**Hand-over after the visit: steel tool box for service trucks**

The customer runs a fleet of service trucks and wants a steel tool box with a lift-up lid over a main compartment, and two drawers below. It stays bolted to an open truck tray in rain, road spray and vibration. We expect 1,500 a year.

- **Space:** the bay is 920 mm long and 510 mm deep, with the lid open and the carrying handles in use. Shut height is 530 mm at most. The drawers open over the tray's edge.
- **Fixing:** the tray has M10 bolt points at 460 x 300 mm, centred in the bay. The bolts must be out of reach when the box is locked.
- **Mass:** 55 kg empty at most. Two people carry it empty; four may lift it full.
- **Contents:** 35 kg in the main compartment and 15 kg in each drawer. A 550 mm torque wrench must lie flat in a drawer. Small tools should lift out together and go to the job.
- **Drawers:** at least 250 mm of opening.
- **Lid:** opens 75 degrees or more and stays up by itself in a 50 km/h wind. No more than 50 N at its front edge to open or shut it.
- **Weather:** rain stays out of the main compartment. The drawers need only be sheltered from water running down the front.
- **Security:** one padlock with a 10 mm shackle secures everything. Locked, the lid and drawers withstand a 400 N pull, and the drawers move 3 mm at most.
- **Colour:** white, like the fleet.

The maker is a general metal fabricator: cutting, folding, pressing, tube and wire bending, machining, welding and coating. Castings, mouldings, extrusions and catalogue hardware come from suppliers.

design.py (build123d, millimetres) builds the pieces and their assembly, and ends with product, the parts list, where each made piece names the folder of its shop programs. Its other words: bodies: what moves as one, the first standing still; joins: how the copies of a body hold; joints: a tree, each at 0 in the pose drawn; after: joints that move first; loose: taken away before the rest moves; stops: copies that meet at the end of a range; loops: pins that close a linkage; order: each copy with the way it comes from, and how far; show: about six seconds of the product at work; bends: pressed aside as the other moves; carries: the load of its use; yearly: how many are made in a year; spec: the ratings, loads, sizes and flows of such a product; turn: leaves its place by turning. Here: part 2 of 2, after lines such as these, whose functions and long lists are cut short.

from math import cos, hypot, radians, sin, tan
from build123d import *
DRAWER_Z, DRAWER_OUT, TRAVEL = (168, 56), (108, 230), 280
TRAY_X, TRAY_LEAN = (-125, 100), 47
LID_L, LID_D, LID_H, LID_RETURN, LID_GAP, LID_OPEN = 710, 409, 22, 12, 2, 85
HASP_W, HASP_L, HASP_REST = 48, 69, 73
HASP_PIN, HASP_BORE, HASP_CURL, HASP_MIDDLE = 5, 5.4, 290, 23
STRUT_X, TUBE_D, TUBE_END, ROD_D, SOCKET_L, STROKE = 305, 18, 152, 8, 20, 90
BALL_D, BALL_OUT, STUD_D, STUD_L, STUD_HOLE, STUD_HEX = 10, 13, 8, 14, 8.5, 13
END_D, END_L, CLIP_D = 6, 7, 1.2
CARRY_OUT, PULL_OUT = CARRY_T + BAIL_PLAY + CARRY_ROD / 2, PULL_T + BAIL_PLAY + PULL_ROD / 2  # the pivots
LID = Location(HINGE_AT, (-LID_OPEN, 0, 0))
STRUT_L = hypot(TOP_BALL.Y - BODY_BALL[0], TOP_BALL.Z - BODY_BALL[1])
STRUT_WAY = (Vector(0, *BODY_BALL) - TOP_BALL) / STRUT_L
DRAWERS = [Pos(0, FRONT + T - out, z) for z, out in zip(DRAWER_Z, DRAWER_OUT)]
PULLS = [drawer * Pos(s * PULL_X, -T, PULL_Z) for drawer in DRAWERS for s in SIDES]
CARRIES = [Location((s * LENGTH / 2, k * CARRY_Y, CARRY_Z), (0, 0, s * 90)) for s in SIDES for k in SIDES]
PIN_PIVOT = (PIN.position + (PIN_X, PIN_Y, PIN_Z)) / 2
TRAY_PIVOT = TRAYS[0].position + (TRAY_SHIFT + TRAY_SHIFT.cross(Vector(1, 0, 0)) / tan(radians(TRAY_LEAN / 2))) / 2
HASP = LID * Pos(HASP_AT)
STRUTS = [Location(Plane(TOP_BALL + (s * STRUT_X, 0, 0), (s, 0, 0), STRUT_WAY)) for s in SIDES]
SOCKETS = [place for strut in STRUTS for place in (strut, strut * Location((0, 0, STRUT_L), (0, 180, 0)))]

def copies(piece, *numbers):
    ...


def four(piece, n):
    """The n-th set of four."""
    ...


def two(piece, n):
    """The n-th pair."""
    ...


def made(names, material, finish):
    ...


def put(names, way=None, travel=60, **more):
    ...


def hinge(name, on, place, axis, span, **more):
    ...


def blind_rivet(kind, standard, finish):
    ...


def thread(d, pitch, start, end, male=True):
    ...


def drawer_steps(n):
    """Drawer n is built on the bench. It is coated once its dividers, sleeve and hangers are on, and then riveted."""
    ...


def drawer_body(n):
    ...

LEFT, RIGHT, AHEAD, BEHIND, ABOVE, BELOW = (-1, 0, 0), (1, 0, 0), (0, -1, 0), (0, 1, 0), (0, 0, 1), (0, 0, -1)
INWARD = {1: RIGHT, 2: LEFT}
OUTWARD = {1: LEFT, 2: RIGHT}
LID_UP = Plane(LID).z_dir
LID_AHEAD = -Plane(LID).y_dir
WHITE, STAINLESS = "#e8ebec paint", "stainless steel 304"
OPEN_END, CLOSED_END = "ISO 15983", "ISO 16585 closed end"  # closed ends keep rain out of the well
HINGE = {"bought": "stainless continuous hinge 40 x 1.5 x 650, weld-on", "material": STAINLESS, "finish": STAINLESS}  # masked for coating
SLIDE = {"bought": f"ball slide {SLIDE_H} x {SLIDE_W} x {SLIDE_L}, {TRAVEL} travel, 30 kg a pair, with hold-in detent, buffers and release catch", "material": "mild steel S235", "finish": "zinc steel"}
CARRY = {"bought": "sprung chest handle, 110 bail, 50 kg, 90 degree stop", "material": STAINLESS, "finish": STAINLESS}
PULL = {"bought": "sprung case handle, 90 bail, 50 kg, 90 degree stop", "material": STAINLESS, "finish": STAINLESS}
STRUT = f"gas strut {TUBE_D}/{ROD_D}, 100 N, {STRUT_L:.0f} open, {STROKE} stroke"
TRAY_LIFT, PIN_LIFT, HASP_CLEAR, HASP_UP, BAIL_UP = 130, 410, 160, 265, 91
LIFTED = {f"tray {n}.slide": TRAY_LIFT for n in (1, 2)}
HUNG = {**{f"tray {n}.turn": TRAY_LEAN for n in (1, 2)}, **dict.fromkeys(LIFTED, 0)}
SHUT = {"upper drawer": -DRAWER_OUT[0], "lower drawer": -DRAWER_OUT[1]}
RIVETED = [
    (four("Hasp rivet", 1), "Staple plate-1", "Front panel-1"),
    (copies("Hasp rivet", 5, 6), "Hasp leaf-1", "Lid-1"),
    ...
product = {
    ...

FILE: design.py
    "pieces": {
        **made(["End panel", "Front panel", "Back panel", "Bottom", "Well floor", "Floor channel", "Rail", "Runner", "Slide hanger", "Tray ledge", "Strut mount", "Lid",
                "Lid bracket", "Hasp", "Hasp leaf", "Staple plate", "Drawer pan", "Drawer front", "Keeper", "Long divider", "Short divider", "Tray"], "steel DC01", WHITE),
        **made(["Rim", "Staple", "Pin guide", "Pin sleeve"], "mild steel S235", WHITE),
        **made(["Lock pin"], "mild steel S235", "zinc steel"),
        **made(["Nameplate", "Label", "Wear pad", "Seal guard"], STAINLESS, STAINLESS),
        "Carry plate": CARRY, "Carry bail": CARRY, "Pull plate": PULL, "Pull bail": PULL, "Slide track": SLIDE, "Slide member": SLIDE,
        "Seal": {"bought": "push-on edge seal with soft sponge top bulb (0.06 N/mm at 3 squeeze), for a 2 mm edge, 1975 long",
                 "material": "rubber EPDM", "finish": "black rubber"},
        "Body hinge leaf": HINGE,
        "Lid hinge leaf": HINGE,
        "Strut tube": {"bought": STRUT, "material": "mild steel S235", "finish": "black paint", "threads": thread(END_D, 1, SOCKET_L, SOCKET_L - END_L)},
        "Strut rod": {"bought": STRUT, "material": "steel C45", "finish": "chrome", "threads": thread(END_D, 1, STRUT_L - SOCKET_L, STRUT_L - SOCKET_L + END_L)},
        "Ball socket": {"bought": "gas strut socket for a 10 mm ball, M6, 20 to centre", "material": "mild steel S235", "finish": "zinc steel", "threads": thread(END_D, 1, SOCKET_L, SOCKET_L - END_L - 1, False)},
        "Socket clip": {"bought": "wire clip of a 10 mm ball socket", "material": "stainless spring steel 301", "finish": STAINLESS},
        "Ball stud": {"bought": "ball stud 10 mm, M8 x 14", "material": "steel C45", "finish": "zinc steel", "threads": thread(STUD_D, 1.25, 0, -STUD_L)},
        "Stud nut": {"bought": "ISO7040 M8"},
        "Hasp pin": {"bought": f"RIVET {HASP_PIN}x{HASP_W}", "finish": WHITE},  # peened after coating, so that the hasp swings free, and touched up
        **blind_rivet("Front", OPEN_END, WHITE), **blind_rivet("Keeper", OPEN_END, WHITE), **blind_rivet("Pull", OPEN_END, STAINLESS),
        **blind_rivet("Hasp", CLOSED_END, WHITE), **blind_rivet("Carry", CLOSED_END, STAINLESS),
        **blind_rivet("Track", OPEN_END, STAINLESS), **blind_rivet("Member", OPEN_END, STAINLESS),
    },
    "bodies": {
        "shell": ["Bottom-1"],
        "lid": ["Lid-1", "Lid hinge leaf-1", "Hasp leaf-1", *copies("Hasp rivet", 5, 6), *copies("Lid bracket", 1, 2), *copies("Ball stud", 1, 3), *copies("Stud nut", 1, 3)],
        "hasp": ["Hasp-1", "Hasp pin-1"],
        **{f"tube {n}": [f"Strut tube-{n}", f"Ball socket-{2 * n - 1}", f"Socket clip-{2 * n - 1}"] for n in (1, 2)},
        **{f"rod {n}": [f"Strut rod-{n}", f"Ball socket-{2 * n}", f"Socket clip-{2 * n}"] for n in (1, 2)},
        "upper drawer": drawer_body(1) + copies("Short divider", 1, 2, 3) + ["Label-1"],
        "lower drawer": drawer_body(2),
        **{f"{kind.lower()} {n}": [f"{kind} bail-{n}"] for kind in ("Pull", "Carry") for n in (1, 2, 3, 4)},
        **{f"tray {n}": [f"Tray-{n}"] for n in (1, 2)},
        "pin": ["Lock pin-1"],
    },
    "joins": [
        # MIG seams, unbroken round the well and along the rim so that they are watertight; spot welds on laps
        *[[f"End panel-{n}", other, "weld"] for n in (1, 2) for other in
          (f"Strut mount-{n}", "Bottom-1", "Well floor-1", "Rail-1", "Front panel-1", "Back panel-1", "Rim-1")],
        *[["Front panel-1", other, "weld"] for other in ("Well floor-1", "Tray ledge-1", "Rim-1")],
        *[["Back panel-1", other, "weld"] for other in ("Bottom-1", "Well floor-1", "Tray ledge-2", "Rim-1", "Body hinge leaf-1", *four("Runner", 1))],
        *[["Rail-1", other, "weld"] for other in copies("Runner", 1, 2)],
        *[["Pin guide-1", other, "weld"] for other in ("Well floor-1", "Tray ledge-1")],
        *[["Bottom-1", other, "weld"] for other in copies("Floor channel", 1, 2) + copies("Runner", 3, 4)],
        *[["Well floor-1", other, "weld"] for other in copies("Floor channel", 3, 4)],
        *[["Lid-1", other, "weld"] for other in ("Lid hinge leaf-1", "Lid bracket-1", "Lid bracket-2")],
        *[["Drawer pan-1", wall, "weld"] for wall in copies("Short divider", 1, 2, 3)],
        *[[f"Drawer pan-{n}", other, "weld"] for n in (1, 2) for other in (f"Long divider-{n}", f"Pin sleeve-{n}", *two("Slide hanger", n))],
        ["Staple-1", "Staple plate-1", "weld"],
        *[[f"Socket clip-{n}", f"Ball socket-{n}", "press"] for n in (1, 2, 3, 4)],  # each clip holds on by its own spring
        *[[rivet, piece, "stake"] for group, *pieces in RIVETED for rivet in group for piece in pieces],  # upset by their mandrels
        ["Seal-1", "Rim-1", "press"],
        ["Nameplate-1", "Front panel-1", "glue"],  # these five on 0.13 acrylic transfer tape
        ["Label-1", "Drawer front-1", "glue"],
        ["Wear pad-1", "End panel-2", "glue"],
        ["Seal guard-1", "End panel-2", "glue"],
        ["Seal guard-2", "Back panel-1", "glue"],
    ],
    "joints": [
        # Only the trays must be down for the lid to shut; the rest of "after" is the order of locking up
        hinge("lid", "shell", LID, LEFT, [-LID_OPEN, 0], after={**SHUT, "pin.turn": 180, "pin.slide": 0, **HUNG, "hasp": HASP_CLEAR}, holds_by=["Strut tube-2", "Strut rod-2"]),
        hinge("hasp", "lid", HASP, LEFT, [0, HASP_UP], holds_by="hand"),
        *[hinge(f"tube {n}", "lid", STRUTS[n - 1], RIGHT, [-105, 0]) for n in (1, 2)],
        *[{"name": f"rod {n}", "type": "slide", "on": f"tube {n}", "moves": f"rod {n}", "at": STRUTS[n - 1].position, "axis": STRUT_WAY, "range": [-STROKE, 0]} for n in (1, 2)],
        *[{"name": name, "type": "slide", "on": "shell", "moves": name, "at": place.position, "axis": AHEAD, "range": [shut, shut + TRAVEL]}
          for (name, shut), place in zip(SHUT.items(), DRAWERS)],
        *[hinge(f"pull {n}", list(SHUT)[n > 2], place * Pos(Y=-PULL_OUT), LEFT, [0, BAIL_UP], holds_by="hand") for n, place in enumerate(PULLS, 1)],
        *[hinge(f"carry {n}", "shell", place * Pos(Y=-CARRY_OUT), -Plane(place).x_dir, [0, BAIL_UP], holds_by="hand") for n, place in enumerate(CARRIES, 1)],
        # A tray is lifted out freely by hand
        *[{"name": f"tray {n}", "type": "turn-slide", "on": "shell", "moves": f"tray {n}", "at": TRAY_PIVOT, "axis": ABOVE, "about": LEFT,
           "range": {"slide": [0, TRAY_LIFT], "turn": [0, TRAY_LEAN]}, "after": {f"tray {n}.slide": TRAY_LIFT}, "loose": True}
          for n in (1, 2)],
        # So is the pin: it is lifted, turned upright and dropped down its guide
        {"name": "pin", "type": "turn-slide", "on": "shell", "moves": "pin", "at": PIN_PIVOT, "axis": ABOVE, "about": Vector(1, 0, 1).normalized(),
         "range": {"slide": [0, PIN_LIFT], "turn": [0, 180]}, "after": {"pin.slide": PIN_LIFT}, "loose": True},
    ],
    "loops": [{"between": [f"rod {n}", "shell"], "at": SOCKETS[2 * n - 1].position, "axis": RIGHT, "type": "ball"} for n in (1, 2)],
    "stops": [
        {"joint": "lid", "at": 0, "between": ["Strut rod-2", "Strut tube-2"]},
        {"joint": "hasp", "at": 0, "between": ["Hasp-1", "Lid-1"]},
        *[{"joint": f"{kind.lower()} {n}", "at": BAIL_UP, "between": [f"{kind} bail-{n}", f"{kind} plate-{n}"]} for kind in ("Pull", "Carry") for n in (1, 2, 3, 4)],
        {"joint": "lid", "at": -LID_OPEN, "between": ["Lid-1", "Seal-1"]},
        *[{"joint": name, "at": shut, "between": [f"Drawer front-{n}", "End panel-2"]} for n, (name, shut) in enumerate(SHUT.items(), 1)],
    ],
    "bends": [["Seal-1", "Lid-1"]],  # the lid flattens the sponge bulb
    "carries": [{"on": ["Well floor-1"], "newtons": 400}, {"on": ["Drawer pan-1"], "newtons": 200}, {"on": ["Drawer pan-2"], "newtons": 200}],
    "spec": {"grams": 49000, "loads": [{"joint": "carry 3", "newtons": 320}]},
    "order": [
        *[{"group": f"end {n}", "steps": [put(f"End panel-{n}"), put(f"Strut mount-{n}", INWARD[n])]} for n in (1, 2)],
        {"group": "bottom", "steps": [put("Bottom-1"), put(copies("Floor channel", 1, 2), ABOVE)]},
        {"group": "well floor", "steps": [put("Well floor-1"), put(copies("Floor channel", 3, 4), BELOW)]},
        put("@end 1"), put("@bottom", RIGHT), put("Rail-1", RIGHT), put("@well floor", RIGHT), put("@end 2", RIGHT),
        put(four("Runner", 1), BEHIND, 420), put("Pin guide-1", ABOVE, 220),  # the guide is welded on a mandrel through the rail's hole
        {"group": "back", "steps": [put("Back panel-1"), put("Tray ledge-2", AHEAD)]}, put("@back", BEHIND),
        {"group": "front", "steps": [put("Front panel-1"), put("Tray ledge-1", BEHIND)]}, put("@front", AHEAD),
        put("Rim-1", ABOVE),
        {"group": "lid", "steps": [put("Lid-1"), put(copies("Lid bracket", 1, 2), -LID_UP), put(["Lid hinge leaf-1", "Body hinge leaf-1"], -LID_AHEAD)]},
        put("@lid", BEHIND),  # shell and lid are now powder coated as one
        {"group": "staple", "steps": [put("Staple plate-1"), put("Staple-1", AHEAD)]}, put("@staple", AHEAD), put(four("Hasp rivet", 1), AHEAD),
        {"group": "hasp", "steps": [put("Hasp leaf-1"), put("Hasp-1", AHEAD), put("Hasp pin-1", RIGHT)]},
        put("@hasp", AHEAD), put(copies("Hasp rivet", 5, 6), LID_AHEAD),
        *[step for n in (1, 2, 3, 4) for step in (put([f"Carry plate-{n}", f"Carry bail-{n}"], OUTWARD[(n + 1) // 2]), put(four("Carry rivet", n), OUTWARD[(n + 1) // 2]))],
        *[put(names, path=[Vector(INWARD[2 - n % 2]) * 30, (0, 0, 50), (0, -420, 0)]) for n in (1, 2, 3, 4) for names in (f"Slide track-{n}", two("Track rivet", n))],
        # The slides come apart at their release catches: each drawer goes in with its moving members
        *[step for n in (2, 1) for step in ({"group": f"drawer {n}", "steps": drawer_steps(n)}, put(f"@drawer {n}", AHEAD, 400))],
        *[step for n in (1, 2) for step in (put(f"Ball stud-{2 * n - 1}", OUTWARD[n], 20), put(f"Stud nut-{2 * n - 1}", INWARD[n], 20),
                                            put(f"Stud nut-{2 * n}", path=[(0, 0, -30), Vector(INWARD[n]) * 80, (0, 0, 200)]), put(f"Ball stud-{2 * n}", INWARD[n], 30))],
        put("Seal-1", ABOVE), put(["Wear pad-1", *two("Seal guard", 1)], ABOVE), put("Nameplate-1", AHEAD), put("Label-1", AHEAD),
        *[step for n in (1, 2) for step in (
            {"group": f"strut {n}", "steps": [put([f"Strut tube-{n}", f"Strut rod-{n}"]), put(f"Ball socket-{2 * n - 1}", -STRUT_WAY), put(f"Ball socket-{2 * n}", STRUT_WAY)]},
            put(f"@strut {n}", Vector(RIGHT).cross(-STRUT_WAY), 40,
                turn={"at": (STRUTS[n - 1] * Pos(Z=STRUT_L / 2)).position, "axis": Plane(STRUTS[n - 1]).y_dir, "angle": -5.5}),
            put(f"Socket clip-{2 * n - 1}", path=[STRUT_WAY * -10.5, Vector(OUTWARD[n]) * 16, (0, -500, 100)]),
            put(f"Socket clip-{2 * n}", path=[STRUT_WAY * 12, Vector(INWARD[n]) * 30, (0, 0, 100)]))],
        put("Lock pin-1", ABOVE, 220), put(copies("Tray", 1, 2), ABOVE, 220),
    ],

    "show": [
        {"move": {**SHUT, "pin.slide": PIN_LIFT}, "seconds": 1},
        {"move": {**LIFTED, "pin.turn": 180}, "seconds": 0.7},
        {"move": {"tray 1.turn": TRAY_LEAN, "tray 2.turn": TRAY_LEAN, "pin.slide": 0}, "seconds": 0.9},
        {"move": {**HUNG, "hasp": HASP_CLEAR}, "seconds": 0.6},
        {"move": {"lid": -LID_OPEN}, "seconds": 1.5},
        {"move": {"hasp": HASP_REST}, "seconds": 0.6},
        {"move": {f"carry {n}": 90 for n in (1, 2, 3, 4)}, "seconds": 0.8},
    ],
}
